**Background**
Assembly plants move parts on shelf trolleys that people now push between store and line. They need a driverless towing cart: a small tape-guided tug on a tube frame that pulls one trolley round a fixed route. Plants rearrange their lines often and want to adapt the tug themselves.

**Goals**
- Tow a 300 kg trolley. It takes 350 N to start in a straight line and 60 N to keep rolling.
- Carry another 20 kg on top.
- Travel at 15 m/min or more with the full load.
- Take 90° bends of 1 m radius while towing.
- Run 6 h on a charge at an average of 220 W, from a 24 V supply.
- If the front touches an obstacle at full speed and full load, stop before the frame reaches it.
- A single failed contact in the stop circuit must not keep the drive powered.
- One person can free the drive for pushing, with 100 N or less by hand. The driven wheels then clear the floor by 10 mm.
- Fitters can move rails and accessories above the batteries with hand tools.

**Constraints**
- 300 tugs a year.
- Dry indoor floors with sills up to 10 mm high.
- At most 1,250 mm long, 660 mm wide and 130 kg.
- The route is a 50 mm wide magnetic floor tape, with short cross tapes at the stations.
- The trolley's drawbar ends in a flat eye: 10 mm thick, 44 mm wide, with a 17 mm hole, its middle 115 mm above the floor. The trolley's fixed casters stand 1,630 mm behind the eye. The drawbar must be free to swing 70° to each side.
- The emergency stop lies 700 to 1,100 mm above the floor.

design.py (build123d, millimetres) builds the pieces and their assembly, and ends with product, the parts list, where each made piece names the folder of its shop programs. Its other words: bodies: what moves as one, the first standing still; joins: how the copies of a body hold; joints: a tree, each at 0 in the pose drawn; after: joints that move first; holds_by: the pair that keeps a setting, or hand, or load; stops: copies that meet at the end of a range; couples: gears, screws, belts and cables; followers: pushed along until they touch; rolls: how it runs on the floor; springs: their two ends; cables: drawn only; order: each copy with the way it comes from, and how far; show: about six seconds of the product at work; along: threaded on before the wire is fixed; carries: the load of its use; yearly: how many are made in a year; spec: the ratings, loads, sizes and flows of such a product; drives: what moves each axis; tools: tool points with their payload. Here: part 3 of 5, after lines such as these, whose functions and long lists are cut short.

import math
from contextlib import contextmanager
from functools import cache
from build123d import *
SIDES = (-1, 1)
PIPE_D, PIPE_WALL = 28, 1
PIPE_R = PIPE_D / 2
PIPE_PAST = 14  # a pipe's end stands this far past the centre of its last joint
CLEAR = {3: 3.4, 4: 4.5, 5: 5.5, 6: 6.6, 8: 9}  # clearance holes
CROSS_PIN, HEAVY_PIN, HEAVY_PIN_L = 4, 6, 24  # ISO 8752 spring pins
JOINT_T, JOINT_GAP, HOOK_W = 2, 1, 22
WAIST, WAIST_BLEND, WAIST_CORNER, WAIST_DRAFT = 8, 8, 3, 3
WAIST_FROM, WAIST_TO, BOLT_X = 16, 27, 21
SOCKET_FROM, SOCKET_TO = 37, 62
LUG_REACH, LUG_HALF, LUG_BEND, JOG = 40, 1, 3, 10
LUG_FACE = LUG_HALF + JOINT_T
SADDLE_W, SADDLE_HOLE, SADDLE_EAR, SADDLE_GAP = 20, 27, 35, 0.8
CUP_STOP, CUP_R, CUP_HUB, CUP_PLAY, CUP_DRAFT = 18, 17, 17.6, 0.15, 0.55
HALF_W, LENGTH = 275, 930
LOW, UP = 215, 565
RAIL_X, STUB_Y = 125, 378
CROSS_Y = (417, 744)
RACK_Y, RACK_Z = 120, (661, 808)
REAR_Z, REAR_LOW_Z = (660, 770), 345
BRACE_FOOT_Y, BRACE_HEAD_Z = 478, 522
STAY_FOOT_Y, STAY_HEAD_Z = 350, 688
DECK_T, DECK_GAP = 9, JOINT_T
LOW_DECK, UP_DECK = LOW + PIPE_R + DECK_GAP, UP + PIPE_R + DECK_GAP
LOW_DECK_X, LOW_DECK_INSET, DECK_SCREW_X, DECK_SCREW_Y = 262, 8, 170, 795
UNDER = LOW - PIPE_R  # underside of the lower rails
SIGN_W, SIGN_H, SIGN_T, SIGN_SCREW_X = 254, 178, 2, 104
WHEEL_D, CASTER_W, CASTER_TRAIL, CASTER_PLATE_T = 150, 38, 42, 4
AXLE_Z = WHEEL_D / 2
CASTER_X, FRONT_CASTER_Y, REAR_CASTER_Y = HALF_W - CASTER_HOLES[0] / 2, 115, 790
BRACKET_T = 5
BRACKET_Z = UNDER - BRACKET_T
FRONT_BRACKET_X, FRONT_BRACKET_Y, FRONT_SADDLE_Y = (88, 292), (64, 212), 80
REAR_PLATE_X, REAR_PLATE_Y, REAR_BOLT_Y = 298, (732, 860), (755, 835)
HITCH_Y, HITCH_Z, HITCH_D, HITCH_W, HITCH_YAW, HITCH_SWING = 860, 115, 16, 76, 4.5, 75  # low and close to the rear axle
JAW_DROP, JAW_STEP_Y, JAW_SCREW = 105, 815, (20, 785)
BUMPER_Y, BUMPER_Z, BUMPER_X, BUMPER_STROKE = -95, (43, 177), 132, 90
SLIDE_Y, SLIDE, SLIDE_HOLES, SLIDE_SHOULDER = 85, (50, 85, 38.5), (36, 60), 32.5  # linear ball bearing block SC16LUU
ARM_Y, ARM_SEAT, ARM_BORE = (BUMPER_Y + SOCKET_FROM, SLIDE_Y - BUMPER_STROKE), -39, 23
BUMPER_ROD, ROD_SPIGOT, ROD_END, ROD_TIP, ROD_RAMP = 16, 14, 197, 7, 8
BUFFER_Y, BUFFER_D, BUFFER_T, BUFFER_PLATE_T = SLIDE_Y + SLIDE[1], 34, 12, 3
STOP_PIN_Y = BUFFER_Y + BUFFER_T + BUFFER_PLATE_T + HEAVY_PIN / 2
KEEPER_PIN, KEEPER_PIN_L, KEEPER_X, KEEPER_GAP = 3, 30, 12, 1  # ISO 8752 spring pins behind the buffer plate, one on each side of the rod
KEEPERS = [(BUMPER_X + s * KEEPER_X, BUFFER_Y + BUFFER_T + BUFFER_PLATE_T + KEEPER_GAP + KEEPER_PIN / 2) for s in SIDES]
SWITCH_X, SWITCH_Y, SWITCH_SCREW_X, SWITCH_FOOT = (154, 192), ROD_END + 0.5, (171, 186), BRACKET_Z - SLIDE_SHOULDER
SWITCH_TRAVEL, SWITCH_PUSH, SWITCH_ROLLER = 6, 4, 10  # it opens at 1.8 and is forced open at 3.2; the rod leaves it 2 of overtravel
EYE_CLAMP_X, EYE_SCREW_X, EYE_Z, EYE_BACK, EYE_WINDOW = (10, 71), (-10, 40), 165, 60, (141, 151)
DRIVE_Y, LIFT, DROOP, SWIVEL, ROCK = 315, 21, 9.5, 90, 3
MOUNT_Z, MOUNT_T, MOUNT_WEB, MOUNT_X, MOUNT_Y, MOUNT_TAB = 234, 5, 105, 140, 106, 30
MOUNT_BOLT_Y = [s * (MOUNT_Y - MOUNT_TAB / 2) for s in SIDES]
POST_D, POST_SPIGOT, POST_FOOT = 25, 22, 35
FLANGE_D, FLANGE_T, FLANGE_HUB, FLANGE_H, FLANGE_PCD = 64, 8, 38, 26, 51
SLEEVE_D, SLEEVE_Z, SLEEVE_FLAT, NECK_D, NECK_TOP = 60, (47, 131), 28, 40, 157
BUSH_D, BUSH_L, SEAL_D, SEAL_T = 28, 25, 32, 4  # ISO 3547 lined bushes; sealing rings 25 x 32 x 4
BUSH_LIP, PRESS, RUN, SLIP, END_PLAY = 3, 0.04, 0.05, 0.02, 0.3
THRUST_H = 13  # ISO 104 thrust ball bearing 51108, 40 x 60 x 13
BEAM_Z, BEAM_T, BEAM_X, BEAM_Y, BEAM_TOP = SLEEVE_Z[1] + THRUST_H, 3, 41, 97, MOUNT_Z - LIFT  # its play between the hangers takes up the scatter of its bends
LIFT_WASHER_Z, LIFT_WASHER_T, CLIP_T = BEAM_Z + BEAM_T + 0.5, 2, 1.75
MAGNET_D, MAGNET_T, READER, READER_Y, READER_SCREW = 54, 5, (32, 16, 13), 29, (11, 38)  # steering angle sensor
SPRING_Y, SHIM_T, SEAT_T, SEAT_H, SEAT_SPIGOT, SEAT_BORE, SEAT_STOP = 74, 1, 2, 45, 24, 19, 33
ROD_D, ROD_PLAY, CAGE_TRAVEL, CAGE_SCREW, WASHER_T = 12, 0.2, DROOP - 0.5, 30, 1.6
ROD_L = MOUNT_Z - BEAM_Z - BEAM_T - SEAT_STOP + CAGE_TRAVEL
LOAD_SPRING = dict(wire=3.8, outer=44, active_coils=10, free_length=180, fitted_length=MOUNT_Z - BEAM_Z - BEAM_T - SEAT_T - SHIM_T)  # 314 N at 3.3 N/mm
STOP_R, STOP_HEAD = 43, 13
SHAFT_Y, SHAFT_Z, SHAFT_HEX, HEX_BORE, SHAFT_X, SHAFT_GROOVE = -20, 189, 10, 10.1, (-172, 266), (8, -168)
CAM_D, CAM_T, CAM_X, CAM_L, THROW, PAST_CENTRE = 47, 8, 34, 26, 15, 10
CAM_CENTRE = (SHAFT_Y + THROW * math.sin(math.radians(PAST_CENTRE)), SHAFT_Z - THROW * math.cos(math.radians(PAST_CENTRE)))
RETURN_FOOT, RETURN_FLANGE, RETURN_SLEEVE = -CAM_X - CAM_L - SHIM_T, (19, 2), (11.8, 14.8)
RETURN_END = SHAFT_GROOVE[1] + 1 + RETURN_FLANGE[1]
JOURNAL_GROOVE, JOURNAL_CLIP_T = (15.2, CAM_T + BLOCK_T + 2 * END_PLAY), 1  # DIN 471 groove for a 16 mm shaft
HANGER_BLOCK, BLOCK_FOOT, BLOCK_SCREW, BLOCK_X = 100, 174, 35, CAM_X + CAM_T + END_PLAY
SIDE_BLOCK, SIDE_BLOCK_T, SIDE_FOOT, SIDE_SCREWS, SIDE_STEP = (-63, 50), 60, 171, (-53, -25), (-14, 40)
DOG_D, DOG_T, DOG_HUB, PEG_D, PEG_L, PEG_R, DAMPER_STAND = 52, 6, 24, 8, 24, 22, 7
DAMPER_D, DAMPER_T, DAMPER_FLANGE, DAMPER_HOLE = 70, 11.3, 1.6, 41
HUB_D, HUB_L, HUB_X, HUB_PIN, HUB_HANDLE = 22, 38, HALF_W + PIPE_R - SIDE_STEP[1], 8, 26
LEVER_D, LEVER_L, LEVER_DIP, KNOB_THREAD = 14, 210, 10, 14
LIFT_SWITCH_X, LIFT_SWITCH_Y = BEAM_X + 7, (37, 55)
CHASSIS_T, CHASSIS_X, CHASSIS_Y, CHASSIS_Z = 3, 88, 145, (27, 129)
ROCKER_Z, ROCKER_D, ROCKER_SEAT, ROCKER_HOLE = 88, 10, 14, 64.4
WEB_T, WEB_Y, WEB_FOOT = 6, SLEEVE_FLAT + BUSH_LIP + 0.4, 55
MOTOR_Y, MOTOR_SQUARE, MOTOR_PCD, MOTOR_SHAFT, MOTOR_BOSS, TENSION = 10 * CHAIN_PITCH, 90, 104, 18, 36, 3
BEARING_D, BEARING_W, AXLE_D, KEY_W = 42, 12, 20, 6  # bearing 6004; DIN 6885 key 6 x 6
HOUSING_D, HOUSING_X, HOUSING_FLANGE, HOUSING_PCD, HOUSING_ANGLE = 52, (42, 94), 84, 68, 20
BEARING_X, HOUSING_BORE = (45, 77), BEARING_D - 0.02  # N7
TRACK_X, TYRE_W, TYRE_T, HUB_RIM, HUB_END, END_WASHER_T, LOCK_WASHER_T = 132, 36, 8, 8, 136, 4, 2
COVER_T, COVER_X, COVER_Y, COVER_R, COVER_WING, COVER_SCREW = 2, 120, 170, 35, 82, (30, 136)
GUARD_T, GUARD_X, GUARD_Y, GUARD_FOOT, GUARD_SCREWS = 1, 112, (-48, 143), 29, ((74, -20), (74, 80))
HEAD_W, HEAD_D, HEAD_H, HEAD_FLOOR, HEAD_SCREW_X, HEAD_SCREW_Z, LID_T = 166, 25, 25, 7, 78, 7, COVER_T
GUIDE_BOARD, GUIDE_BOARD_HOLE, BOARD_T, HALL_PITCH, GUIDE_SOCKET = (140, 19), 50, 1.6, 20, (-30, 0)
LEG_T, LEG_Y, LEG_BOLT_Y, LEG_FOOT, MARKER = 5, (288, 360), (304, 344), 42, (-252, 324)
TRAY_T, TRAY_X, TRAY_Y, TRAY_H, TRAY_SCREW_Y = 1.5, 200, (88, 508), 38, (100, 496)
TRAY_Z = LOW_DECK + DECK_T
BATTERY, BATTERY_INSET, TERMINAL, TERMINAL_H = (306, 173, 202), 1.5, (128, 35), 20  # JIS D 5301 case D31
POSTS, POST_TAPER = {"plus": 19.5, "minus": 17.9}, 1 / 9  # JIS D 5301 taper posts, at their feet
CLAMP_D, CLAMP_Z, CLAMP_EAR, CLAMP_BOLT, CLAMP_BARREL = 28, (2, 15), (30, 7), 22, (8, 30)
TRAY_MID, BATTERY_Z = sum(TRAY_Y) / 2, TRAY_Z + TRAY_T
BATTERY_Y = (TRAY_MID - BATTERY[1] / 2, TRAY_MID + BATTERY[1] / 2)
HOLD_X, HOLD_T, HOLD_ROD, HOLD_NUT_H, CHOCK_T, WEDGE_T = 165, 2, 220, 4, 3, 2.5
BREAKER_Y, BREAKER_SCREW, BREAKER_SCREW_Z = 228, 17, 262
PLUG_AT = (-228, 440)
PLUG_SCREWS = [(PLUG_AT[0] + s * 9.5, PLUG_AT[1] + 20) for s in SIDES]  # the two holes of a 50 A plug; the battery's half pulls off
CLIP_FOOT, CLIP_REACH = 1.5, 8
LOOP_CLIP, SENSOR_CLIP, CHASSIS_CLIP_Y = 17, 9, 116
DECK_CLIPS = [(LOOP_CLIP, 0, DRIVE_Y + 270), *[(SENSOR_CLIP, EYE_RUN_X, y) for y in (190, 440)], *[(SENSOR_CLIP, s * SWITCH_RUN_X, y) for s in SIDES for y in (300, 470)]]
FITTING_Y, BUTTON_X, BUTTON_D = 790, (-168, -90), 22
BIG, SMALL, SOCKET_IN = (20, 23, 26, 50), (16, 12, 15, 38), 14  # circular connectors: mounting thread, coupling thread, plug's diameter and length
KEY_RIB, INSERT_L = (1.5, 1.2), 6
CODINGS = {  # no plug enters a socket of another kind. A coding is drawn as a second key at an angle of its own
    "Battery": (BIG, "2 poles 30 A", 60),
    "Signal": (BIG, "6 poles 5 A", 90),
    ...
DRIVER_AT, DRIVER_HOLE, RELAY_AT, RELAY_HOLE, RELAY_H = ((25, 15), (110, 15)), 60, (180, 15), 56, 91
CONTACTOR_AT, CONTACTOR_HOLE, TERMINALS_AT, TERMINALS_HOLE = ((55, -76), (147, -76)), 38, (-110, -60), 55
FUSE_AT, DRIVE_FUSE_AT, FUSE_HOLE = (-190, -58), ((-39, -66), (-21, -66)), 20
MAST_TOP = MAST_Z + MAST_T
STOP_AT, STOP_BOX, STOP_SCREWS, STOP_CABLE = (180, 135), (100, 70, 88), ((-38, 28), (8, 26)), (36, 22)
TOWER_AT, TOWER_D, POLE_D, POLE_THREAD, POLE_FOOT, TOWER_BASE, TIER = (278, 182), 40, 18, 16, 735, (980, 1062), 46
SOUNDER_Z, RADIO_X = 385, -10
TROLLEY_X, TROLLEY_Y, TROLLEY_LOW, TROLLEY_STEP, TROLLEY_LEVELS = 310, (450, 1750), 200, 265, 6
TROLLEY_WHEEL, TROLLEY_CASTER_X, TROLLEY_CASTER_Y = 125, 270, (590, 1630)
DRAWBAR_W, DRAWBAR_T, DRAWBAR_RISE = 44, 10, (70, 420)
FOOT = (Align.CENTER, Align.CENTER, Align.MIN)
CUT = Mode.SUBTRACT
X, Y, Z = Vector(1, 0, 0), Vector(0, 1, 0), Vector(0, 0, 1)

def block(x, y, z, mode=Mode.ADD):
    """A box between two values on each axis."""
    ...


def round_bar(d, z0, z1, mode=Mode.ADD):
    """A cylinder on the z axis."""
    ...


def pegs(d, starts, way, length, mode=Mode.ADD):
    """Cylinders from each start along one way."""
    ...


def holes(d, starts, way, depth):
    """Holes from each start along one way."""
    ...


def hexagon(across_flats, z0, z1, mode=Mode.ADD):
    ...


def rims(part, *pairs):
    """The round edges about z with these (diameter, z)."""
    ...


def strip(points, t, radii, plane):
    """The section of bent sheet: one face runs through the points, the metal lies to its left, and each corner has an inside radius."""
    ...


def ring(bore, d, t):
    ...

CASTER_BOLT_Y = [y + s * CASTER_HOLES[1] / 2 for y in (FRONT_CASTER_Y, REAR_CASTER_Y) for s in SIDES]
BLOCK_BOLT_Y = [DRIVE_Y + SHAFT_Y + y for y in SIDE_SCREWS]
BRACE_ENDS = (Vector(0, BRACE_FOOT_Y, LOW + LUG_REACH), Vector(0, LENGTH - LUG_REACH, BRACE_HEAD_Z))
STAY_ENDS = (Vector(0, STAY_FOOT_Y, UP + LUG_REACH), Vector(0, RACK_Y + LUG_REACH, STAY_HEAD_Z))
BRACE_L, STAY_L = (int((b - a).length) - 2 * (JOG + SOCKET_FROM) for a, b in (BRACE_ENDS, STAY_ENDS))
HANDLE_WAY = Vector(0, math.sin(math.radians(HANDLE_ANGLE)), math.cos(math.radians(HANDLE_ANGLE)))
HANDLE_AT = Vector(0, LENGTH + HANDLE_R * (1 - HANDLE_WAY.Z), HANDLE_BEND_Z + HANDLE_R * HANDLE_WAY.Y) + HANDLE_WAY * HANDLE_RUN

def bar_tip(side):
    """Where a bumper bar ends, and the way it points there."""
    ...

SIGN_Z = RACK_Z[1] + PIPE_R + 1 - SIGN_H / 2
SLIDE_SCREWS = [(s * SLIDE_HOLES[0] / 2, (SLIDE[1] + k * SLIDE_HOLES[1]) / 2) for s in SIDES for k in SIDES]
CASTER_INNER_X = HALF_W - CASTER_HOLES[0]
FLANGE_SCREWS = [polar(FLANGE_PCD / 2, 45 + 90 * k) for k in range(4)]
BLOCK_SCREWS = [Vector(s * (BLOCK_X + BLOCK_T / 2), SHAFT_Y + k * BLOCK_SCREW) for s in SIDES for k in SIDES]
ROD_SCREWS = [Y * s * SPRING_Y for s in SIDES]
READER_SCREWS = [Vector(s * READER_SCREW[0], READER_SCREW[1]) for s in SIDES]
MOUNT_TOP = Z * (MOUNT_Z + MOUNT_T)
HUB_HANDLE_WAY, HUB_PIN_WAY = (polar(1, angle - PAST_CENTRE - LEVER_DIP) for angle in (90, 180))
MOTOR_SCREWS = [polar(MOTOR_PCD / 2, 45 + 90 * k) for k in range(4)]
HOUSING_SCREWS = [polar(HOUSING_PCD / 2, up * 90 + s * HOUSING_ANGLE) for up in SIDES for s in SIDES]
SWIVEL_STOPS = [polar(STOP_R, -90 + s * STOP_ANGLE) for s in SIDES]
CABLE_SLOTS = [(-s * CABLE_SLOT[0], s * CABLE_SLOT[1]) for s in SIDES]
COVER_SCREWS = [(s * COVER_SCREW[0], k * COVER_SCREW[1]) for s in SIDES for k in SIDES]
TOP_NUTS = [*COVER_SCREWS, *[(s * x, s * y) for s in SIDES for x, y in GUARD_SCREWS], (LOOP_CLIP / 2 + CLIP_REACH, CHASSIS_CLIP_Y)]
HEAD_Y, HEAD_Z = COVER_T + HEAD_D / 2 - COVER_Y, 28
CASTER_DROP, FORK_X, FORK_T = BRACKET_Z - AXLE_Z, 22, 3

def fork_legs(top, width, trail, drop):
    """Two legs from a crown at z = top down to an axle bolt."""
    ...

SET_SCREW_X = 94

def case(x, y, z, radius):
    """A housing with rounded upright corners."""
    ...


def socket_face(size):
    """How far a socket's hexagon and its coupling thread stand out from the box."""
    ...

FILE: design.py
def keyways(size, angle, z0, z1, play):
    """Cuts a connector's master key and its coding key from the insert."""
    r, (w, h) = size[1] / 2 - 2, KEY_RIB
    with Locations((0, 0, z0)):
        with Locations(Rot(0, 0, 0), Rot(0, 0, angle)):
            with Locations((r, 0, 0)):
                Box(2 * h + play, w + play, z1 - z0, align=FOOT, mode=CUT)


def make_socket(kind):
    """Panel socket of a circular connector, with two keys in its mouth; its contacts are left out"""
    size, _, angle = CODINGS[kind]
    mount, coupling, _, _ = size
    shoulder, face = socket_face(size)
    with BuildPart() as mouth:
        round_bar(coupling - 4, face - INSERT_L, face)
        keyways(size, angle, face - INSERT_L, face, 0)
    with BuildPart() as p:
        round_bar(mount - 4, -SOCKET_IN, -8)
        round_bar(mount, -8, 0)
        hexagon(mount + 4, 0, shoulder)
        round_bar(coupling, shoulder, face)
        add(mouth.part, mode=CUT)
    return p.part


def make_plug(kind):
    """Cable plug of a circular connector; z = 0 is the face of its socket. Its coupling nut is one with it"""
    size, _, angle = CODINGS[kind]
    _, coupling, d, length = size
    with BuildPart() as p:
        round_bar(d, -8, 6)
        round_bar(d - 3, 6, length - 8)
        chamfer(rims(p, (d, -8), (d, 6)), 0.6)
        chamfer(rims(p, (d - 3, length - 8)), 3)
        round_bar(coupling, -8, 0, CUT)
        round_bar(coupling - 4.3, 0.5 - INSERT_L, 0)
        keyways(size, angle, -INSERT_L, 0, 0.3)
    return p.part


def make_push_button():
    with BuildPart() as p:
        round_bar(BUTTON_D, -42, 0)
        round_bar(29, 0, 9)
        round_bar(22, 9, 15)
        chamfer(rims(p, (29, 9), (22, 15)), 1.5)
    return p.part


def make_key_switch():
    with BuildPart() as p:
        round_bar(BUTTON_D, -42, 0)
        round_bar(29, 0, 10)
        chamfer(rims(p, (29, 10)), 2)
        block((-1, 1), (-4, 4), (10, 16))
        pegs(20, [(-1.5, 0, 24)], X, 3)
    return p.part


def panel_unit(size, hole, height):
    """A unit that stands on a base plate with a hole at each end of y"""
    with BuildPart() as p:
        case((-size[0] / 2, size[0] / 2), (-hole - 6, hole + 6), (0, 3), 3)
        case((-size[0] / 2, size[0] / 2), (-size[1] / 2, size[1] / 2), (3, height), 3)
        holes(CLEAR[4], [(0, s * hole, 0) for s in SIDES], Z, 3)
    return p.part


def make_motor_driver():
    with BuildPart() as p:
        add(panel_unit((70, 104), DRIVER_HOLE, 30))
        with GridLocations(0, 76, 1, 2):  # sockets
            block((-28, 28), (-6, 6), (30, 38))
    return p.part


def make_contactor():
    with BuildPart() as p:
        add(panel_unit((48, 60), CONTACTOR_HOLE, 50))
        pegs(8, [(0, s * 18, 50) for s in SIDES], Z, 10)
    return p.part


def make_safety_relay():
    return panel_unit((22.5, 100), RELAY_HOLE, RELAY_H)


@cache
def make_fuse_holder():
    return panel_unit((16, 26), FUSE_HOLE, 24)


def make_terminal_block():
    with BuildPart() as p:
        add(panel_unit((28, 96), TERMINALS_HOLE, 18))
        with GridLocations(0, 11.5, 1, 9):
            block((-14, 14), (-0.75, 0.75), (18, 24))
    return p.part


def make_stop_box():
    w, d, h = STOP_BOX
    with BuildPart() as p:
        case((-w / 2, w / 2), (-d / 2, d / 2), (0, h - 24), 5)
        case((0.6 - w / 2, w / 2 - 0.6), (0.6 - d / 2, d / 2 - 0.6), (h - 24, h - 23), 5)  # seam of the lid
        case((-w / 2, w / 2), (-d / 2, d / 2), (h - 23, h), 5)
        round_bar(28, h, h + 12)
        round_bar(16.2, h - 14, h + 12, CUT)
        round_bar(20.2, h - 14, h - 6, CUT)
        pegs(15, [STOP_CABLE], -Z, 20)  # its M12 gland
        holes(4, STOP_SCREWS, Z, 10)
    return p.part


def make_stop_button():
    """Red mushroom head; it latches 4 lower."""
    h = STOP_BOX[2]
    with BuildPart() as p:
        round_bar(20, h - 10, h - 6)
        round_bar(16, h - 6, h + 18)
        round_bar(42, h + 18, h + 32)
        fillet(rims(p, (42, h + 32)), 7)
    return p.part


def make_tower_base():
    """z = 0 is the underside of the hexagon on its pole."""
    foot, z0, z1 = (z - MAST_TOP for z in (POLE_FOOT, *TOWER_BASE))
    with BuildPart() as p:
        round_bar(POLE_D - 2, foot, 0)
        round_bar(POLE_D, -POLE_THREAD, z0)
        hexagon(24, 0, 5)
        round_bar(TOWER_D, z0, z1)
        chamfer(rims(p, (TOWER_D, z0)), 5)
        round_bar(POLE_D - 5, foot, z0, CUT)
    return p.part


@cache
def make_tower_tier():
    with BuildPart() as p:
        round_bar(TOWER_D, 0, TIER)
        chamfer(p.edges().filter_by(GeomType.CIRCLE), 1)
        with Locations(*[(0, 0, TIER * k / 8 - 0.75) for k in range(1, 8)]):  # ribs of the lens
            add(ring(TOWER_D - 1.2, TOWER_D + 2, 1.5), mode=CUT)
    return p.part


def boss_case(x, y, depth):
    """A case on a boss with an M6 thread; the boss lies on z = 0."""
    case(x, y, (15, 15 + depth), 6)
    round_bar(20, 0, 15)
    round_bar(6, 0, 14, CUT)


def make_sounder():
    with BuildPart() as p:
        boss_case((-24, 58), (-72, 64), 44)
        for d in (14, 30, 46, 62):  # grille
            with Locations((17, -4, 57)):
                add(ring(d - 8, d, 2), mode=CUT)
    return p.part


def make_radio():
    with BuildPart() as p:
        boss_case((-45, 45), (-82, 16), 42)
    return p.part


# ---------------------------------------------------------------- the towed trolley, from the hitch pin

TROLLEY_Z = [TROLLEY_LOW + k * TROLLEY_STEP for k in range(TROLLEY_LEVELS)]
TROLLEY_CORNERS = [(-TROLLEY_X, TROLLEY_Y[0]), (TROLLEY_X, TROLLEY_Y[0]), (TROLLEY_X, TROLLEY_Y[1]), (-TROLLEY_X, TROLLEY_Y[1])]
TROLLEY_UNDER, TROLLEY_RAIL = TROLLEY_LOW - PIPE_R, PIPE_D - 0.4
TROLLEY_DROP = TROLLEY_UNDER - TROLLEY_WHEEL / 2


def make_trolley_frame():
    (y0, y1), x = TROLLEY_Y, TROLLEY_X
    with BuildPart() as p:
        pegs(PIPE_D, [(*c, TROLLEY_LOW - 30) for c in TROLLEY_CORNERS], Z, TROLLEY_Z[-1] - TROLLEY_LOW + 48)
        pegs(TROLLEY_RAIL, [(s * x, y0, z) for s in SIDES for z in TROLLEY_Z], Y, y1 - y0)
        pegs(TROLLEY_RAIL - 0.4, [(-x, y, z) for y in TROLLEY_Y for z in TROLLEY_Z], X, 2 * x)
        for z in TROLLEY_Z[::2]:  # shelves
            block((-x, x), (y0 + 70, y1 - 70), (z + 8, z + 20))
        for y in TROLLEY_CASTER_Y:
            block((-x, x), (y - 40, y + 40), (TROLLEY_UNDER, TROLLEY_UNDER + 6))
    return p.part


@cache
def make_trolley_joint():
    with BuildPart() as p:
        round_bar(PIPE_D + 5, -17, 17)
        for way, d in ((X, PIPE_D + 4), (Y, PIPE_D + 3.6)):
            pegs(d, [(0, 0, 0)], way, SOCKET_TO)
        round_bar(PIPE_D, -17, 17, CUT)
        for way, d in ((X, TROLLEY_RAIL), (Y, TROLLEY_RAIL + 0.04)):
            holes(d, [(0, 0, 0)], way, SOCKET_TO)
    return p.part


@cache
def make_trolley_load():
    """A row of flat containers that stand on edge."""
    y0, y1, x, count = TROLLEY_Y[0] + 30, TROLLEY_Y[1] - 30, TROLLEY_X - 20, 15
    with BuildPart() as p:
        block((12 - x, x - 12), (y0, y1), (0, 440))
        with Locations((0, (y0 + y1) / 2, 0)):
            with GridLocations(0, (y1 - y0) / count, 1, count):
                Box(2 * x, 58, 470, align=FOOT)
    return p.part


def make_drawbar():
    """Rises from its eye to the trolley's underside"""
    w, t, (y0, y1) = DRAWBAR_W, DRAWBAR_T, DRAWBAR_RISE
    eye, top = HITCH_Z - t / 2, TROLLEY_UNDER - t
    with BuildPart() as p:
        extrude(strip([(0, eye), (y0, eye), (y1, top), (TROLLEY_CASTER_Y[0], top)], t, 2 * t, Plane.YZ), w / 2, both=True)
        round_bar(w, eye, eye + t)
        round_bar(HITCH_D + 1, eye, eye + t, CUT)
    return p.part


def trolley_fork(trail):
    with BuildPart() as p:
        round_bar(72, -16, 0)
        fork_legs(-6, 24, trail, TROLLEY_DROP)
    return p.part


# ---------------------------------------------------------------- putting it together

PLACES, BODIES, JOINS, STEPS, MOVING = {}, {"frame": []}, [], [[]], ["frame"]


def at(origin, z=Z, x=None):
    """A place by its origin, its z way and its x way."""
    z = Vector(z)
    return Plane(origin=origin, x_dir=x or (X if abs(z.X) < 0.9 else Y), z_dir=z).location


def way_of(place, way):
    return (place * Pos(way)).position - place.position


def point_of(place, point):
    return (place * Pos(Vector(point))).position


def xyz(vector):
    return [round(v, 4) + 0.0 for v in Vector(vector)]


def copy(piece, place, body=None):
    """Adds a copy of a piece to a body and gives its name."""
    PLACES.setdefault(piece, []).append(place)
    BODIES.setdefault(body or MOVING[-1], []).append(last(piece))
    return last(piece)


def last(piece):
    return f"{piece}-{len(PLACES[piece])}"


def step(names, way, travel, **more):
    STEPS[-1].append({"put": names, **({"from": xyz(Vector(way).normalized()), "travel": travel} if way is not None else {}), **more})


def fit(piece, place, way=None, travel=60):
    """Adds a copy, and the step that brings it in from that way."""
    name = copy(piece, place)
    step([name], way, travel)
    return name


def join(how, one, *others):
    JOINS.extend([one, other, how] for other in others)


@contextmanager
def body(name):
    MOVING.append(name)
    yield
    MOVING.pop()


@contextmanager
def bench(name, way, travel, **more):
    """What is put together aside, and then brought in as one."""
    STEPS.append([])
    yield
    steps = STEPS.pop()
    STEPS[-1].append({"group": name, "steps": steps})
    step(["@" + name], way, travel, **more)


def screws(piece, points, out, place=Location()):
    """Screws or nuts whose bearing faces lie at the points, and which come from the way out."""
    length = piece.rpartition("x")[2]
    names = [copy(piece, place * at(point, out)) for point in points]
    step(names, way_of(place, out), (float(length) if length[0].isdigit() else 12) + 4)
    return names


def nuts_from_below(piece, points, aside):
    """Nuts that come up beside what hangs under their bolts, and then across along x."""
    step([copy(piece, at(point, -Z)) for point in points], None, 0, path=[[0, 0, -14], [aside, 0, 0], [0, 0, -180]])


def spacer_tubes(d, points):
    """Drops a spacer tube into the cross hole of a lower rail at each (x, y)."""
    step([copy(f"Spacer tube M{d}", Pos(x, y, UNDER)) for x, y in points], Z, PIPE_D + 4)


def joint_bolt(place, x, head, nut, length=25):
    """The M6 bolt and nut of a joint, along the place's z."""
    screws(f"Cap screw M6x{length}", [(x, 0, head)], Z, place)
    screws("Nut M6", [(x, 0, -nut)], -Z, place)


def tee_rail(piece, start, end, bolt, pilots=None, lug=None, free_end=False):
    """A pipe from the middle of one through pipe to another, or to a free end, with its T joints. Between two joints it is shut in."""
    start, end = Vector(start), Vector(end)
    way, flat = (end - start).normalized(), WAIST + JOINT_T
    ends = [at(start, bolt, way)] + ([] if free_end else [at(end, bolt, -way)])
    for place in ends:
        fit("Tee half", place * Rot(180, 0, 0), -bolt, 30)
    pipe_place = at(start + way * SOCKET_FROM, way, pilots)
    if lug:
        with bench(f"{piece.lower()} with clamp", bolt, 70):
            name = fit(piece, pipe_place)
            lug_clamp(name, *lug, -way, (end - start).length)
    else:
        name = fit(piece, pipe_place, bolt, 30)
    for place in ends:
        fit("Tee half", place, bolt, 30)
        joint_bolt(place, BOLT_X, flat, flat)
    return name


def corner_place(point, one, two):
    """Where the halves of a corner joint lie whose branches run these two ways."""
    return at(point, -(one + two).normalized(), (one - two).normalized())


def corner_shut(point, one, two):
    fit("Corner outer", corner_place(point, one, two), -(one + two), 50)
    for branch, other in ((one, two), (two, one)):
        joint_bolt(at(point, -other, branch), BOLT_X, WAIST + JOINT_T, WAIST + JOINT_T)


def lug_clamp(on, point, lug, bolt, way, travel):
    """Slides a lug clamp along its pipe; the bolt of what hangs on it draws it shut."""
    join("clamp", fit("Lug clamp", at(point, bolt, lug), way, travel), on)


def brace(piece, length, x, ends):
    """A pipe between two lug clamps, with a pivot socket at each end."""
    a, b = (v + X * x for v in ends)
    way, out = (b - a).normalized(), X * math.copysign(1, x)
    places = (at(a, out, way), at(b, out, -way))
    for place in places:
        fit("Pivot half", place * Rot(180, 0, 0), -out, 30)
    fit(piece, at((a + b) / 2 - way * length / 2, way, X), out, 30)
    for place in places:
        fit("Pivot half", place, out, 30)
        joint_bolt(place, 0, LUG_FACE + JOINT_T, LUG_FACE + JOINT_T, 16)
        joint_bolt(place, JOG + BOLT_X, WAIST + JOINT_T, WAIST + JOINT_T)


def saddle(point, up, along, on):
    """A saddle over a pipe, screwed to the plate that lies against it; the point is the pipe's middle."""
    place = at(Vector(point) - up * PIPE_R, up, along.cross(up))
    join("clamp", fit("Saddle", place, up, 35), on)
    screws("Button screw M5x8", [(s * SADDLE_HOLE, 0, SADDLE_GAP + JOINT_T) for s in SIDES], Z, place)


def cross_pin(d, length, middle, way, *through):
    """A spring pin, driven in from that way."""
    join("press", fit(f"Spring pin {d}x{length}", at(middle - way * length / 2, way), way, length + 6), *through)


def stop_screw(point, out, sheet):
    """An M8 screw through a sheet of the drive unit, whose head stops the swivel."""
    fit("Lock washer", DRIVE * at(point, out), out, 10)
    name = screws("Cap screw M8x12", [point + out * LOCK_WASHER_T], out, DRIVE)[0]
    screws("Nut M8", [point - out * sheet], -out, DRIVE)
    return name


def cap(point, way, on):
    join("press", fit("Pipe cap", at(point, way), way, 16), on)


# Screws without a lock nut or lock washer are set with a medium threadlocker.
# Lower frame: rails and posts are bonded into the corner sockets, with the lug clamps slid on first.
side_rail, sockets, front_post, rear_post = {}, {}, {}, {}
end_rail = []
for s, piece in ((-1, "Right rail"), (1, "Left rail")):
    with bench(piece.lower(), X * s if s > 0 else None, 60):
        side_rail[s] = fit(piece, at((s * HALF_W, CUP_STOP, LOW), Y, Z))
        lug_clamp(side_rail[s], (s * HALF_W, BRACE_FOOT_Y, LOW), Z, X, Y, 460)
        for y, inward in ((0, Y), (LENGTH, -Y)):
            legs = sorted((inward, X * -s), key=lambda v: v.cross(inward + X * -s).Z, reverse=True)
            sockets[s, y] = fit("Corner socket", at((s * HALF_W, y, LOW), Z, legs[0]), -inward, 50)
            join("glue", sockets[s, y], side_rail[s])
    if s < 0:
        end_rail = [fit("End rail", at((CUP_STOP - HALF_W, y, LOW), X), X, 50) for y in (0, LENGTH)]
        for x in EYE_CLAMP_X:
            lug_clamp(end_rail[0], (x, 0, LOW), Y, Z, X, 280)
for (s, y), socket in sockets.items():
    join("glue", socket, end_rail[y > 0])
long_rail = {s: tee_rail("Long rail", (s * RAIL_X, 0, LOW), (s * RAIL_X, LENGTH, LOW), Z, Z) for s in SIDES}
for s in SIDES:
    tee_rail("Stub rail", (s * HALF_W, STUB_Y, LOW), (s * RAIL_X, STUB_Y, LOW), Z)

# Casters and hitch
CASTER_AT = {s: Vector(s * CASTER_X, FRONT_CASTER_Y, BRACKET_Z) for s in SIDES}
NAMES = {-1: "right", 1: "left"}
WHEELS, JOINTS = [], []


def hinge(name, on, point, axis, **more):
    JOINTS.append({"name": name, "type": "hinge", "on": on, "moves": name, "at": xyz(point), "axis": xyz(axis), **more})


def rolling(name, on, place, hub, tyre):
    """A free wheel, as a body on a hinge along the place's z."""
    names = [copy(hub, place, name), copy(tyre, place, name)]
    hinge(name, on, place.position, way_of(place, Z))
    WHEELS.append([name, names[1]])
    return names


def caster_bolts(s, ys):
    spacer_tubes(8, [(s * HALF_W, y) for y in ys])
    screws("Button screw M8x50", [(s * HALF_W, y, LOW + PIPE_R) for y in ys], Z)
    screws("Hex bolt M8x20", [(s * CASTER_INNER_X, y, UNDER) for y in ys], Z)
    nuts_from_below("Lock nut M8", [(s * CASTER_INNER_X, y, BRACKET_Z - CASTER_PLATE_T) for y in ys], -s * 30)
    screws("Lock nut M8", [(s * HALF_W, y, BRACKET_Z - CASTER_PLATE_T) for y in ys], -Z)


for s in SIDES:
    with bench(f"{NAMES[s]} front bracket", -Z, 60):
        front_bracket = fit("Front bracket", Pos(0, 0, BRACKET_Z) if s > 0 else at((0, 0, UNDER), -Z, -X))
        for x, y in KEEPERS:  # pressed in until they are flush with its top
            cross_pin(KEEPER_PIN, KEEPER_PIN_L, Vector(s * x, y, UNDER - KEEPER_PIN_L / 2), -Z, front_bracket)
    saddle((s * RAIL_X, FRONT_SADDLE_Y, LOW), Z, Y, long_rail[s])
    fork = f"{NAMES[s]} caster"
    hinge(fork, "frame", CASTER_AT[s], Z)
    wheel = rolling(fork + " wheel", fork, at(CASTER_AT[s] + (0, CASTER_TRAIL, -CASTER_DROP), X), "Caster hub", "Caster tyre")
    step([copy("Caster top", Pos(CASTER_AT[s])), copy("Caster fork", Pos(CASTER_AT[s]), fork), *wheel], -Z, 40)
    caster_bolts(s, CASTER_BOLT_Y[:2])
fit("Rear plate", Pos(0, 0, BRACKET_Z), -Z)
spacer_tubes(6, [(s * RAIL_X, y) for s in SIDES for y in REAR_BOLT_Y])
screws("Button screw M6x40", [(s * RAIL_X, y, LOW + PIPE_R) for s in SIDES for y in REAR_BOLT_Y], Z)
screws("Lock nut M6", [(s * RAIL_X, y, BRACKET_Z) for s in SIDES for y in REAR_BOLT_Y], -Z)
for s in SIDES:
    top = Vector(s * CASTER_X, REAR_CASTER_Y, BRACKET_Z)
    step([copy("Rigid fork", Pos(top)), *rolling(f"{NAMES[s]} rear wheel", "frame", at(top - Z * CASTER_DROP, X), "Rigid hub", "Rigid tyre")], -Z, 40)
    caster_bolts(s, CASTER_BOLT_Y[2:])
fit("Hitch jaw", Pos(0, 0, BRACKET_Z), -Z)
screws("Hex bolt M8x20", [(s * JAW_SCREW[0], JAW_SCREW[1], UNDER) for s in SIDES], Z)
screws("Lock nut M8", [(s * JAW_SCREW[0], JAW_SCREW[1], BRACKET_Z - BRACKET_T) for s in SIDES], -Z)

# Bumper
TOP_BAR = Vector(0, BUMPER_Y, BUMPER_Z[1])

with bench("bumper", -Z, 60), body("bumper"):
    bars = [copy("Bumper bar", Pos(0, BUMPER_Y, z)) for z in BUMPER_Z]
    step(bars[:1], None, 0)
    for s in SIDES:
        tee_rail("Bumper upright", (s * BUMPER_X, BUMPER_Y, BUMPER_Z[0]), TOP_BAR + X * s * BUMPER_X, -Y, free_end=True)
        if s > 0:
            join("clamp", last("Tee half"), bars[0])
        fit("Corner inner", corner_place(TOP_BAR + X * s * BUMPER_X, Y, -Z), Y, 40)
    step(bars[1:], Z - Y, 40)
    for s in SIDES:  # the corner joints are drawn tight once both bearing blocks are screwed on, so that the rods run parallel
        axis = at((s * BUMPER_X, 0, BUMPER_Z[1]), Y, Z)
        with bench(f"{NAMES[s]} bumper slide", Z, 45):
            arm, rod = fit("Bumper arm", axis), fit("Bumper rod", axis, Y, 80)
            join("press", rod, arm)
            with body("frame"):
                fit("Bumper spring", axis * Pos(0, 0, ARM_SEAT), Y, ROD_END - ARM_SEAT + 5)
                fit("Linear bearing", Pos(s * BUMPER_X, SLIDE_Y, BRACKET_Z), Y, ROD_END - SLIDE_Y + 5)
                fit("Bumper buffer", axis * Pos(0, 0, BUFFER_Y), Y, ROD_END - BUFFER_Y + 5)
                fit("Buffer plate", axis * Pos(0, 0, BUFFER_Y + BUFFER_T), Y, ROD_END - BUFFER_Y)
            cross_pin(HEAVY_PIN, HEAVY_PIN_L, point_of(axis, Z * STOP_PIN_Y), -Z, rod)
        corner_shut(TOP_BAR + X * s * BUMPER_X, Y, -Z)
        join("clamp", last("Corner outer"), arm)
    for bar, z in zip(bars, BUMPER_Z):
        for s in SIDES:
            tip, way = bar_tip(s)
            cap(tip + (0, BUMPER_Y, z), way, bar)
screws("Cap screw M4x40", [(s * BUMPER_X + x, SLIDE_Y + y, BRACKET_Z - SLIDE_SHOULDER) for s in SIDES for x, y in SLIDE_SCREWS], -Z)
for s in SIDES:
    place, plunger = Location() if s > 0 else Pos(0, 2 * SWITCH_Y, 0) * Rot(0, 0, 180), f"{NAMES[s]} switch"
    step([copy("Bumper switch", place), copy("Switch plunger", place, plunger)], X * s, 20)
    JOINTS.append({"name": plunger, "type": "slide", "on": "frame", "moves": plunger, "at": [s * SWITCH_X[0], SWITCH_Y, BUMPER_Z[1]], "axis": [s, 0, 0], "range": [0, SWITCH_TRAVEL]})
    screws("Cap screw M4x40", [(s * x, SWITCH_Y, SWITCH_FOOT) for x in SWITCH_SCREW_X], -Z)

# Drive unit, built on the bench with its mounting plate and lift
DRIVE, COUPLES, DRIVES = Pos(0, DRIVE_Y, 0), [], []
THROW_WAY = (Vector(0, *CAM_CENTRE) - Vector(0, SHAFT_Y, SHAFT_Z)).normalized()
SHAFT_AT = Vector(0, DRIVE_Y + SHAFT_Y, SHAFT_Z)
with bench("drive unit", -Z, 250), body("rocker"):
    chassis = fit("Chassis", DRIVE)
    join("press", chassis, *screws("Clinch nut M4", [(x, y, CHASSIS_Z[1] - CHASSIS_T) for x, y in TOP_NUTS], -Z, DRIVE))
    for s in SIDES:
        join("press", chassis, *screws("Clinch nut M5", [(s * (CHASSIS_X - CHASSIS_T), v.X, AXLE_Z + v.Y) for v in HOUSING_SCREWS], X * -s, DRIVE))
    webs = [fit("Chassis web", DRIVE * at((0, s * WEB_Y, ROCKER_Z), Y * s, X * -s), -Z, 110) for s in SIDES]
    join("weld", chassis, *webs)  # MIG fillets
    swivel_stops = [stop_screw(v + Z * CHASSIS_Z[1], Z, CHASSIS_T) for v in SWIVEL_STOPS]
    for slot in CABLE_SLOTS:
        join("snap", fit("Edge strip", DRIVE * Pos(*slot, CHASSIS_Z[1] - CHASSIS_T), Z, 10), chassis)
    for s, web in zip(SIDES, webs):
        join("press", fit("Rocker bush", DRIVE * at((0, s * WEB_Y, ROCKER_Z), Y * s), Y * -s, 10), web)
    with bench("sleeve", Z, 90), body("swivel"):
        sleeve = fit("Swivel sleeve", DRIVE)
        for end, out in ((SLEEVE_Z[0], -Z), (NECK_TOP, Z)):
            mouth = DRIVE * at(Z * end, -out)
            join("press", sleeve, fit("Swivel bush", mouth * Pos(0, 0, SEAL_T), out, 35), fit("Swivel seal", mouth, out, 10))
    with body("swivel"):
        for s in SIDES:
            fit("Rocker pin", DRIVE * at((0, s * SLEEVE_FLAT, ROCKER_Z), Y * s), Y * s, 30)
    for s in SIDES:
        wheel, motor = f"{NAMES[s]} wheel", f"{NAMES[s]} motor"
        axle = DRIVE * at((0, 0, AXLE_Z), X * s, Y * s)  # z runs outward, x toward this wheel's motor
        out, toward = X * s, Y * s
        with bench(wheel + " axle", out, 70):
            housing = fit("Axle housing", axle)
            inner_rings = []
            for z in BEARING_X:
                if inner_rings:
                    with body(wheel):
                        fit("Bearing spacer", axle * Pos(0, 0, BEARING_X[0] + BEARING_W), out, 45)
                inner_rings.append(copy("Bearing inner", axle * Pos(0, 0, z), wheel))
                outer_ring = copy("Bearing outer", axle * Pos(0, 0, z))
                step([inner_rings[-1], outer_ring], out, 55)
                join("press", outer_ring, housing)
            clip = copy("Bore circlip", axle * Pos(0, 0, BEARING_X[1] + BEARING_W))
            step([clip], out, 10)
            join("snap", clip, housing)
            with body(wheel):
                shaft = fit("Axle", axle, -out, 105)
                join("press", shaft, *inner_rings)
                fit("Sprocket spacer", axle * Pos(0, 0, BEARING_X[1] + BEARING_W), out, 60)
                fit("Key", axle, toward, 8)
        screws("Sunk screw M5x12", [v + Z * HOUSING_X[1] for v in HOUSING_SCREWS], Z, axle)
        face = axle * Pos(MOTOR_Y, 0, CHASSIS_X - CHASSIS_T)
        parts = [copy("Gearmotor", face), copy("Motor shaft", face, motor)]
        step(parts, toward, 100)
        screws("Button screw M8x16", [v + Z * CHASSIS_T for v in MOTOR_SCREWS], Z, face)
        with bench(wheel + " chain", out, 50):
            big = copy("Wheel sprocket", axle, wheel)
            small = copy("Motor sprocket", axle * Pos(MOTOR_Y, 0, 0), motor)
            step([big, small], None, 0)
            chain = copy("Chain", axle)  # laid round both sprockets before they go on
            step([chain], None, 0, in_place="wound")
            with body(motor):
                fit("Set screw M5x10", axle * at((MOTOR_Y - (MOTOR_SHAFT - SLIP) / 2 - 10, 0, SET_SCREW_X), -X, Y), -toward, 14)
        guard = DRIVE * Rot(0, 0, 90 - 90 * s)
        fit("Chain guard", guard, out, 70)
        screws("Button screw M4x8", [(*v, CHASSIS_Z[1] + GUARD_T) for v in GUARD_SCREWS], Z, guard)
        with body(wheel):
            with bench(wheel + " with tyre", out, 40):
                hub = fit("Wheel hub", axle * Pos(0, 0, TRACK_X))
                tyre = fit("Tyre", axle * Pos(0, 0, TRACK_X), out, 40)
                join("overmould", tyre, hub)
            fit("End washer", axle * Pos(0, 0, HUB_END), out, 20)
            fit("Lock washer", axle * Pos(0, 0, HUB_END + END_WASHER_T), out, 20)
            screws("Button screw M8x20", [(0, 0, HUB_END + END_WASHER_T + LOCK_WASHER_T)], Z, axle)
        hinge(wheel, "rocker", point_of(axle, Z * TRACK_X), X)
        hinge(motor, "rocker", face.position, X)
        WHEELS.append([wheel, tyre])
        COUPLES.append({"follows": motor, "drive": wheel, "between": [small, big], "belt": chain})
        DRIVES.append({"joint": wheel, "by": parts, "rated": 19, "peak": 30, "speed": 204, "brake": True})  # 0.32 N m x 75 x 0.81, and the gearhead's limit; the drivers are set to 16 m/min
    fit(f"Cable clip {LOOP_CLIP}", DRIVE * Pos(0, CHASSIS_CLIP_Y, CHASSIS_Z[1]), Z, 10)
    screws("Button screw M4x8", [(*TOP_NUTS[-1], CHASSIS_Z[1] + CLIP_FOOT)], Z, DRIVE)
    with bench("front cover", -Y, 100):
        with bench("guide head", None, 0):
            head = DRIVE * Pos(0, HEAD_Y, HEAD_Z)
            fit("Guide housing", head)
            fit("Guide board", head * Pos(0, 0, HEAD_FLOOR), Z, 25)
            screws("Cap screw M3x8", [(s * GUIDE_BOARD_HOLE, 0, HEAD_FLOOR + BOARD_T) for s in SIDES], Z, head)
            lid = fit("Guide lid", head * Pos(0, 0, HEAD_H), Z, 10)
            join("snap", fit("Grommet", head * Pos(*GUIDE_SOCKET, HEAD_H), Z, 10), lid)
            screws("Cap screw M3x8", [(s * HEAD_SCREW_X, 0, HEAD_H + LID_T) for s in SIDES], Z, head)
        fit("Drive cover", DRIVE, -Y, 100)
        screws("Button screw M4x10", [(s * HEAD_SCREW_X, -COVER_Y, HEAD_Z + HEAD_SCREW_Z) for s in SIDES], -Y, DRIVE)
    fit("Drive cover", DRIVE * Rot(0, 0, 180), Y, 100)
    screws("Button screw M4x8", [(*v, CHASSIS_Z[1] + COVER_T) for v in COVER_SCREWS], Z, DRIVE)
    step([copy("Thrust shaft washer", DRIVE * Pos(0, 0, SLEEVE_Z[1]), "swivel"), copy("Thrust housing washer", DRIVE * Pos(0, 0, SLEEVE_Z[1] + THRUST_H / 2), "lift")], Z, 35)
    with body("lift"):
        with bench("beam", Z, 30):
            beam = fit("Spring beam", DRIVE)
            beam_stop = stop_screw(Vector(0, -STOP_R, BEAM_Z), -Z, BEAM_T)
            fit("Angle sensor", DRIVE * Pos(0, 0, BEAM_Z + BEAM_T), Z, 20)
            screws("Cap screw M3x16", [v + Z * (BEAM_Z + BEAM_T + READER[2]) for v in READER_SCREWS], Z, DRIVE)
    with body("swivel"):
        fit("Lift washer", DRIVE * Pos(0, 0, LIFT_WASHER_Z), Z, 15)
        join("snap", fit("Shaft circlip", DRIVE * Pos(0, 0, LIFT_WASHER_Z + LIFT_WASHER_T), Z, 12), sleeve)
        join("glue", fit("Magnet ring", DRIVE * Pos(0, 0, NECK_TOP - MAGNET_T), Z, 12), sleeve)  # with retaining compound
    # Each spring is pressed in on an arbor press and caged on its rod, so the plate goes on without force, and the eccentrics slide into the beam's windows
    with body("frame"):
        with bench("mounting plate", Z, 200):
            fit("Mount plate", DRIVE)
            with bench("post", -Z, 50):
                flange = fit("Post flange", DRIVE * Pos(0, 0, MOUNT_Z - FLANGE_H))
                join("press", fit("Swivel post", DRIVE * Pos(0, 0, POST_FOOT), -Z, 40), flange)
            screws("Sunk screw M6x16", [v + MOUNT_TOP for v in FLANGE_SCREWS], Z, DRIVE)
            fit("Lift switch", DRIVE, -Z, 20)
            screws("Cap screw M3x20", [(LIFT_SWITCH_X, y, MOUNT_Z - 15) for y in LIFT_SWITCH_Y], -Z, DRIVE)
            for v in ROD_SCREWS:
                axis = DRIVE * Pos(v)
                fit("Guide rod", axis * Pos(0, 0, MOUNT_Z), -Z, 20)
                screws("Sunk screw M6x16", [MOUNT_TOP], Z, axis)
                fit("Load spring", axis * Pos(0, 0, MOUNT_Z - LOAD_SPRING["fitted_length"]), -Z, 70)
                with body("lift"), bench(f"spring seat at {v.Y:+.0f}", -Z, 50):
                    fit("Spring seat", axis * Pos(0, 0, BEAM_Z + BEAM_T))
                    fit("Spring shim", axis * Pos(0, 0, BEAM_Z + BEAM_T + SEAT_T), Z, 50)
                fit("Cage washer", axis * at(Z * (MOUNT_Z - ROD_L), -Z), -Z, 35)
                fit(f"Button screw M6x{CAGE_SCREW}", axis * at(Z * (MOUNT_Z - ROD_L - WASHER_T), -Z), -Z, 60)
        cams = []
        for s in SIDES:
            place, cam = at(SHAFT_AT + X * s * BLOCK_X, X * s, Y * s), at(SHAFT_AT + X * s * CAM_X, X * s, THROW_WAY)
            with bench(f"{NAMES[s]} hanger", None, 0, path=[[s * 20, 0, 0], [0, -160, 0]]):
                join("press", fit("Shaft hanger", place), fit("Shaft bush", place, X * s, 20))
                with body("lever"):
                    cams.append(fit("Eccentric", cam, X * -s, 25))
                    join("snap", fit("Journal circlip", cam * Pos(0, 0, JOURNAL_GROOVE[1]), X * s, 8), cams[-1])
        screws("Sunk screw M6x16", [v + MOUNT_TOP for v in BLOCK_SCREWS], Z, DRIVE)
        SIDE, SHAFT = at(SHAFT_AT + X * (HALF_W + PIPE_R), X, Y), at(SHAFT_AT, X, THROW_WAY)
        INNER, HUB = SIDE * Pos(0, 0, -SIDE_BLOCK_T), SHAFT * Pos(0, 0, HUB_X)
        DAMPER, LEVER_AT, LEVER_WAY = INNER * at(Z * -DAMPER_STAND, -Z), point_of(HUB, Z * HUB_HANDLE), way_of(HUB, HUB_HANDLE_WAY)
        with bench("lift lever", X, 320):
            side_block = fit("Shaft block", SIDE)
            peg = fit("Stop peg", INNER * Pos(PEG_R, 0, -DOG_T), -X, PEG_L)
            join("press", side_block, peg, fit("Shaft bush", INNER, -X, 20))
            with body("lever"):
                dog = fit("Stop dog", at(INNER.position - X * END_PLAY, X, THROW_WAY), -X, 20)
            step([copy("Damper spacer", DAMPER * Pos(s * DAMPER_HOLE, 0, -DAMPER_STAND)) for s in SIDES], -X, 10)
            step([copy("Damper case", DAMPER), copy("Damper rotor", at(DAMPER.position, -X, THROW_WAY), "lever")], -X, 20)
            screws("Button screw M5x20", [(s * DAMPER_HOLE, 0, DAMPER_FLANGE) for s in SIDES], Z, DAMPER)
            with body("lever pull"), bench("cam shaft", X, 470):
                shaft, lever_hub = fit("Cam shaft", SHAFT), fit("Lever hub", HUB, X, 30)
                cross_pin(CROSS_PIN, HUB_D, point_of(HUB, Z * HUB_PIN), way_of(HUB, Y), lever_hub, shaft)
                lever_place = at(LEVER_AT, LEVER_WAY, way_of(HUB, HUB_PIN_WAY))
                lever = fit("Lever handle", lever_place, LEVER_WAY, 40)
                cross_pin(CROSS_PIN, HUB_D, LEVER_AT, way_of(HUB, HUB_PIN_WAY), lever_hub, lever)
                fit("Knob", lever_place * Pos(0, 0, LEVER_L), LEVER_WAY, 20)
        with body("lever"):
            fit("Lever shim", SHAFT * Pos(0, 0, RETURN_FOOT), -X, 120)
            fit("Lever spring", SHAFT * Pos(0, 0, RETURN_END), -X, 120)
        with body("lever pull"):
            fit("Spring sleeve", SHAFT * Pos(0, 0, RETURN_END - RETURN_FLANGE[1]), -X, 60)
            join("snap", fit("Shaft clip", at(SHAFT_AT + X * SHAFT_GROOVE[1], X, Y), -Y, 20), shaft)
MOUNT_BOLTS = [(s * RAIL_X, DRIVE_Y + y) for s in SIDES for y in MOUNT_BOLT_Y] + [(HALF_W, y) for y in BLOCK_BOLT_Y]
spacer_tubes(6, MOUNT_BOLTS)
screws("Button screw M6x40", [(*v, LOW + PIPE_R) for v in MOUNT_BOLTS], Z)

# Obstacle and marker sensors
fit("Eye bracket", Location(), -Z, 200)
for x in EYE_CLAMP_X:
    joint_bolt(at((x, 0, LOW), Z, Y), LUG_REACH, LUG_FACE, LUG_FACE + JOINT_T, 16)
fit("Obstacle sensor", at((sum(EYE_SCREW_X) / 2, EYE_BACK, EYE_Z), -Y, X), -Z, 200)
screws("Button screw M4x8", [(x, EYE_BACK + JOINT_T, EYE_Z) for x in EYE_SCREW_X], Y)
with bench("marker sensor", -Z, 20):
    fit("Marker leg", Location())
    fit("Marker sensor", Pos(*MARKER, LEG_FOOT + LEG_T), Z, 25)
    screws("Barrel nut", [(*MARKER, LEG_FOOT)], -Z)
spacer_tubes(6, [(-HALF_W, y) for y in LEG_BOLT_Y])
screws("Button screw M6x40", [(-HALF_W, y, LOW + PIPE_R) for y in LEG_BOLT_Y], Z)
nuts_from_below("Lock nut M6", [(-HALF_W, y, UNDER - LEG_T) for y in LEG_BOLT_Y], 60)

# Lower deck and batteries
TRAY_FRONT, TRAY_REAR = ([Vector(s * RAIL_X, y) for s in SIDES] for y in TRAY_SCREW_Y)
screws("Deck spacer", [(s * RAIL_X, DECK_SCREW_Y, LOW + PIPE_R) for s in SIDES], Z)
screws("Deck washer", [v + Z * (LOW + PIPE_R) for v in TRAY_FRONT + TRAY_REAR], Z)
with bench("lower deck", Z, 80):
    fit("Lower deck", Pos(0, 0, LOW_DECK))
    for d, x, y in DECK_CLIPS:
        fit(f"Cable clip {d}", at((x, y, LOW_DECK), -Z, X), -Z, 10)
        screws("Tapping screw 4.2x9.5", [(x + d / 2 + CLIP_REACH, y, LOW_DECK - CLIP_FOOT)], -Z)
screws("Tapping screw 4.2x19", [(s * RAIL_X, DECK_SCREW_Y, TRAY_Z) for s in SIDES], Z)
step([copy("Tray spacer", Pos(v + Z * UNDER)) for v in TRAY_FRONT], Z, 45)
with bench("battery tray", Z, 60):
    tray = fit("Battery tray", Pos(0, TRAY_MID, TRAY_Z))
    join("press", tray, *screws("Clinch nut M6", [(s * HOLD_X, TRAY_MID, TRAY_Z) for s in SIDES], -Z))  # under the floor, so that the rods pull them into it
    fit("Breaker", Pos(TRAY_T - TRAY_X, BREAKER_Y, BATTERY_Z), X, 20)
    screws("Button screw M4x8", [(-TRAY_X, BREAKER_Y + s * BREAKER_SCREW, BREAKER_SCREW_Z) for s in SIDES], -X)
for turn in (0, 180):
    fit("Battery chock", Pos(0, TRAY_MID, BATTERY_Z) * Rot(0, 0, turn), Z, 180)
screws("Wedge washer", [v + Z * (BATTERY_Z + CHOCK_T) for v in TRAY_FRONT], Z)
screws("Cap screw M6x50", [v + Z * (BATTERY_Z + CHOCK_T + WEDGE_T) for v in TRAY_FRONT], Z)  # through the long rails into the front brackets
screws("Cap screw M6x55", [v + Z * (BATTERY_Z + CHOCK_T) for v in TRAY_REAR], Z)
step([copy("Tray spacer", Pos(v + Z * UNDER)) for v in TRAY_REAR], -Z, 45)
screws("Washer M6", [v + Z * UNDER for v in TRAY_REAR], -Z)
screws("Lock nut M6", [v + Z * (UNDER - WASHER_T) for v in TRAY_REAR], -Z)
step([copy("Tie rod", Pos(s * HOLD_X, TRAY_MID, TRAY_Z - HOLD_NUT_H + HOLD_ROD)) for s in SIDES], Z, 40)
for y, turn in zip(BATTERY_Y, (0, 180)):
    place = Pos(0, y, BATTERY_Z) * Rot(0, 0, turn)
    step([copy("Battery", place), copy("Battery handle", place * Pos(0, 0, BATTERY[2] - 2.3))], Z, 60)
    for s, pole in zip(SIDES, POSTS):
        post = place * Pos(s * TERMINAL[0], TERMINAL[1], BATTERY[2]) * Rot(0, 0, 90 - 90 * s)
        clamp = fit(f"Post clamp {pole}", post, Z, TERMINAL_H + 4)
        join("clamp", clamp, last("Battery"))
        joint_bolt(post * at(Z * sum(CLAMP_Z) / 2, Y * -s, X), -CLAMP_BOLT, CLAMP_EAR[1], CLAMP_EAR[1], 20)
        join("snap", fit("Terminal boot", post, Z, TERMINAL_H + 4), clamp)
fit("Battery clamp", Pos(0, TRAY_MID, BATTERY_Z + BATTERY[2]), Z, 30)
screws("Lock nut M6", [(s * HOLD_X, TRAY_MID, BATTERY_Z + BATTERY[2] + HOLD_T) for s in SIDES], Z)

# Posts, push handle and upper frame
for s in SIDES:
    front_post[s] = fit("Front post", Pos(s * HALF_W, 0, LOW + CUP_STOP), Z, 65)
    join("glue", front_post[s], sockets[s, 0])
    cap((s * HALF_W, 0, UP + PIPE_PAST), Z, front_post[s])
    with bench(f"{NAMES[s]} rear post", Z, 65):
        rear_post[s] = fit("Rear post", Pos(s * HALF_W, LENGTH, LOW + CUP_STOP))
        lug_clamp(rear_post[s], (s * HALF_W, LENGTH, BRACE_HEAD_Z), -Y, X, -Z, 310)
        if s < 0:
            lug_clamp(rear_post[s], (s * HALF_W, LENGTH, SOUNDER_Z), X, Y, -Z, 170)
    join("glue", rear_post[s], sockets[s, LENGTH])
tee_rail("Cross rail", HANDLE_AT - X * HALF_W, HANDLE_AT + X * HALF_W, HANDLE_WAY.cross(X))  # the push handle
for s in SIDES:
    cap(HANDLE_AT + X * s * HALF_W + HANDLE_WAY * PIPE_PAST, HANDLE_WAY, rear_post[s])
UPPER_CORNERS = [(s, y, inward) for s in SIDES for y, inward in ((0, Y), (LENGTH, -Y))]
for s, y, inward in UPPER_CORNERS:
    fit("Corner inner", corner_place((s * HALF_W, y, UP), X * -s, inward), X * -s + inward, 30)
for s in SIDES:
    with bench(f"{NAMES[s]} upper rail", X * s, 40):
        fit("Upper rail", at((s * HALF_W, SOCKET_FROM, UP), Y))
        if s > 0:
            lug_clamp(last("Upper rail"), (HALF_W, STAY_FOOT_Y, UP), Z, X, -Y, 330)
for y, out in ((0, -Y), (LENGTH, Y)):
    fit("Cross rail", at((SOCKET_FROM - HALF_W, y, UP), X), out, 40)
for s, y, inward in UPPER_CORNERS:
    corner_shut(Vector(s * HALF_W, y, UP), X * -s, inward)
RADIO_CLAMP = Vector(RADIO_X, CROSS_Y[1], UP)
for y, lug in zip(CROSS_Y, (None, (RADIO_CLAMP, -Z, Y))):
    tee_rail("Deck rail", (-HALF_W, y, UP), (HALF_W, y, UP), Z, Z, lug)
tee_rail("Cross rail", (-HALF_W, LENGTH, REAR_LOW_Z), (HALF_W, LENGTH, REAR_LOW_Z), Y)
for s in SIDES:
    brace("Brace", BRACE_L, s * HALF_W, BRACE_ENDS)
fit("Power plug", Pos(*PLUG_AT, TRAY_Z), Z, 30)
screws("Cap screw M3x30", [(*v, TRAY_Z + 16) for v in PLUG_SCREWS], Z)
screws("Lock nut M3", [(*v, LOW_DECK) for v in PLUG_SCREWS], -Z)
for piece, clamp, lug in (("Sounder", Vector(-HALF_W, LENGTH, SOUNDER_Z), X), ("Radio", RADIO_CLAMP, -Z)):
    fit(piece, at(clamp + lug * LUG_REACH - Y * LUG_FACE, -Y, X), -Y, 20)
    screws("Cap screw M6x16", [clamp + lug * LUG_REACH + Y * LUG_FACE], Y)

# Upper deck and racks
rack_post = {}
for s in SIDES:
    rack_post[s] = tee_rail("Rack post", (s * HALF_W, RACK_Y, UP), (s * HALF_W, RACK_Y, RACK_Z[1]), X * s, free_end=True)
    join("clamp", last("Tee half"), rack_post[s])
DECK_POINTS = [(s * DECK_SCREW_X, y) for s in SIDES for y in CROSS_Y]
screws("Deck spacer", [(x, y, UP + PIPE_R) for x, y in DECK_POINTS], Z)
fit("Upper deck", Pos(0, 0, UP_DECK), Z, 300)
screws("Tapping screw 4.2x19", [(x, y, UP_DECK + DECK_T) for x, y in DECK_POINTS], Z)
lug_clamp(rack_post[1], (HALF_W, RACK_Y, STAY_HEAD_Z), Y, X, Z, 150)
brace("Rack stay", STAY_L, HALF_W, STAY_ENDS)
sign_rail = [tee_rail("Sign rail", (-HALF_W, RACK_Y, z), (HALF_W, RACK_Y, z), -Y, -Y) for z in RACK_Z]
for s in SIDES:
    cap((s * HALF_W, RACK_Y, RACK_Z[1] + PIPE_PAST), Z, rack_post[s])
box_rail = [tee_rail("Cross rail", (-HALF_W, LENGTH, z), (HALF_W, LENGTH, z), Y) for z in REAR_Z]
fit("Sign plate", at((0, RACK_Y - PIPE_R, SIGN_Z), -Y, X), -Y, 20)
screws("Tapping screw 4.2x9.5", [(s * SIGN_SCREW_X, RACK_Y - PIPE_R - SIGN_T, z) for s in SIDES for z in RACK_Z], -Y)
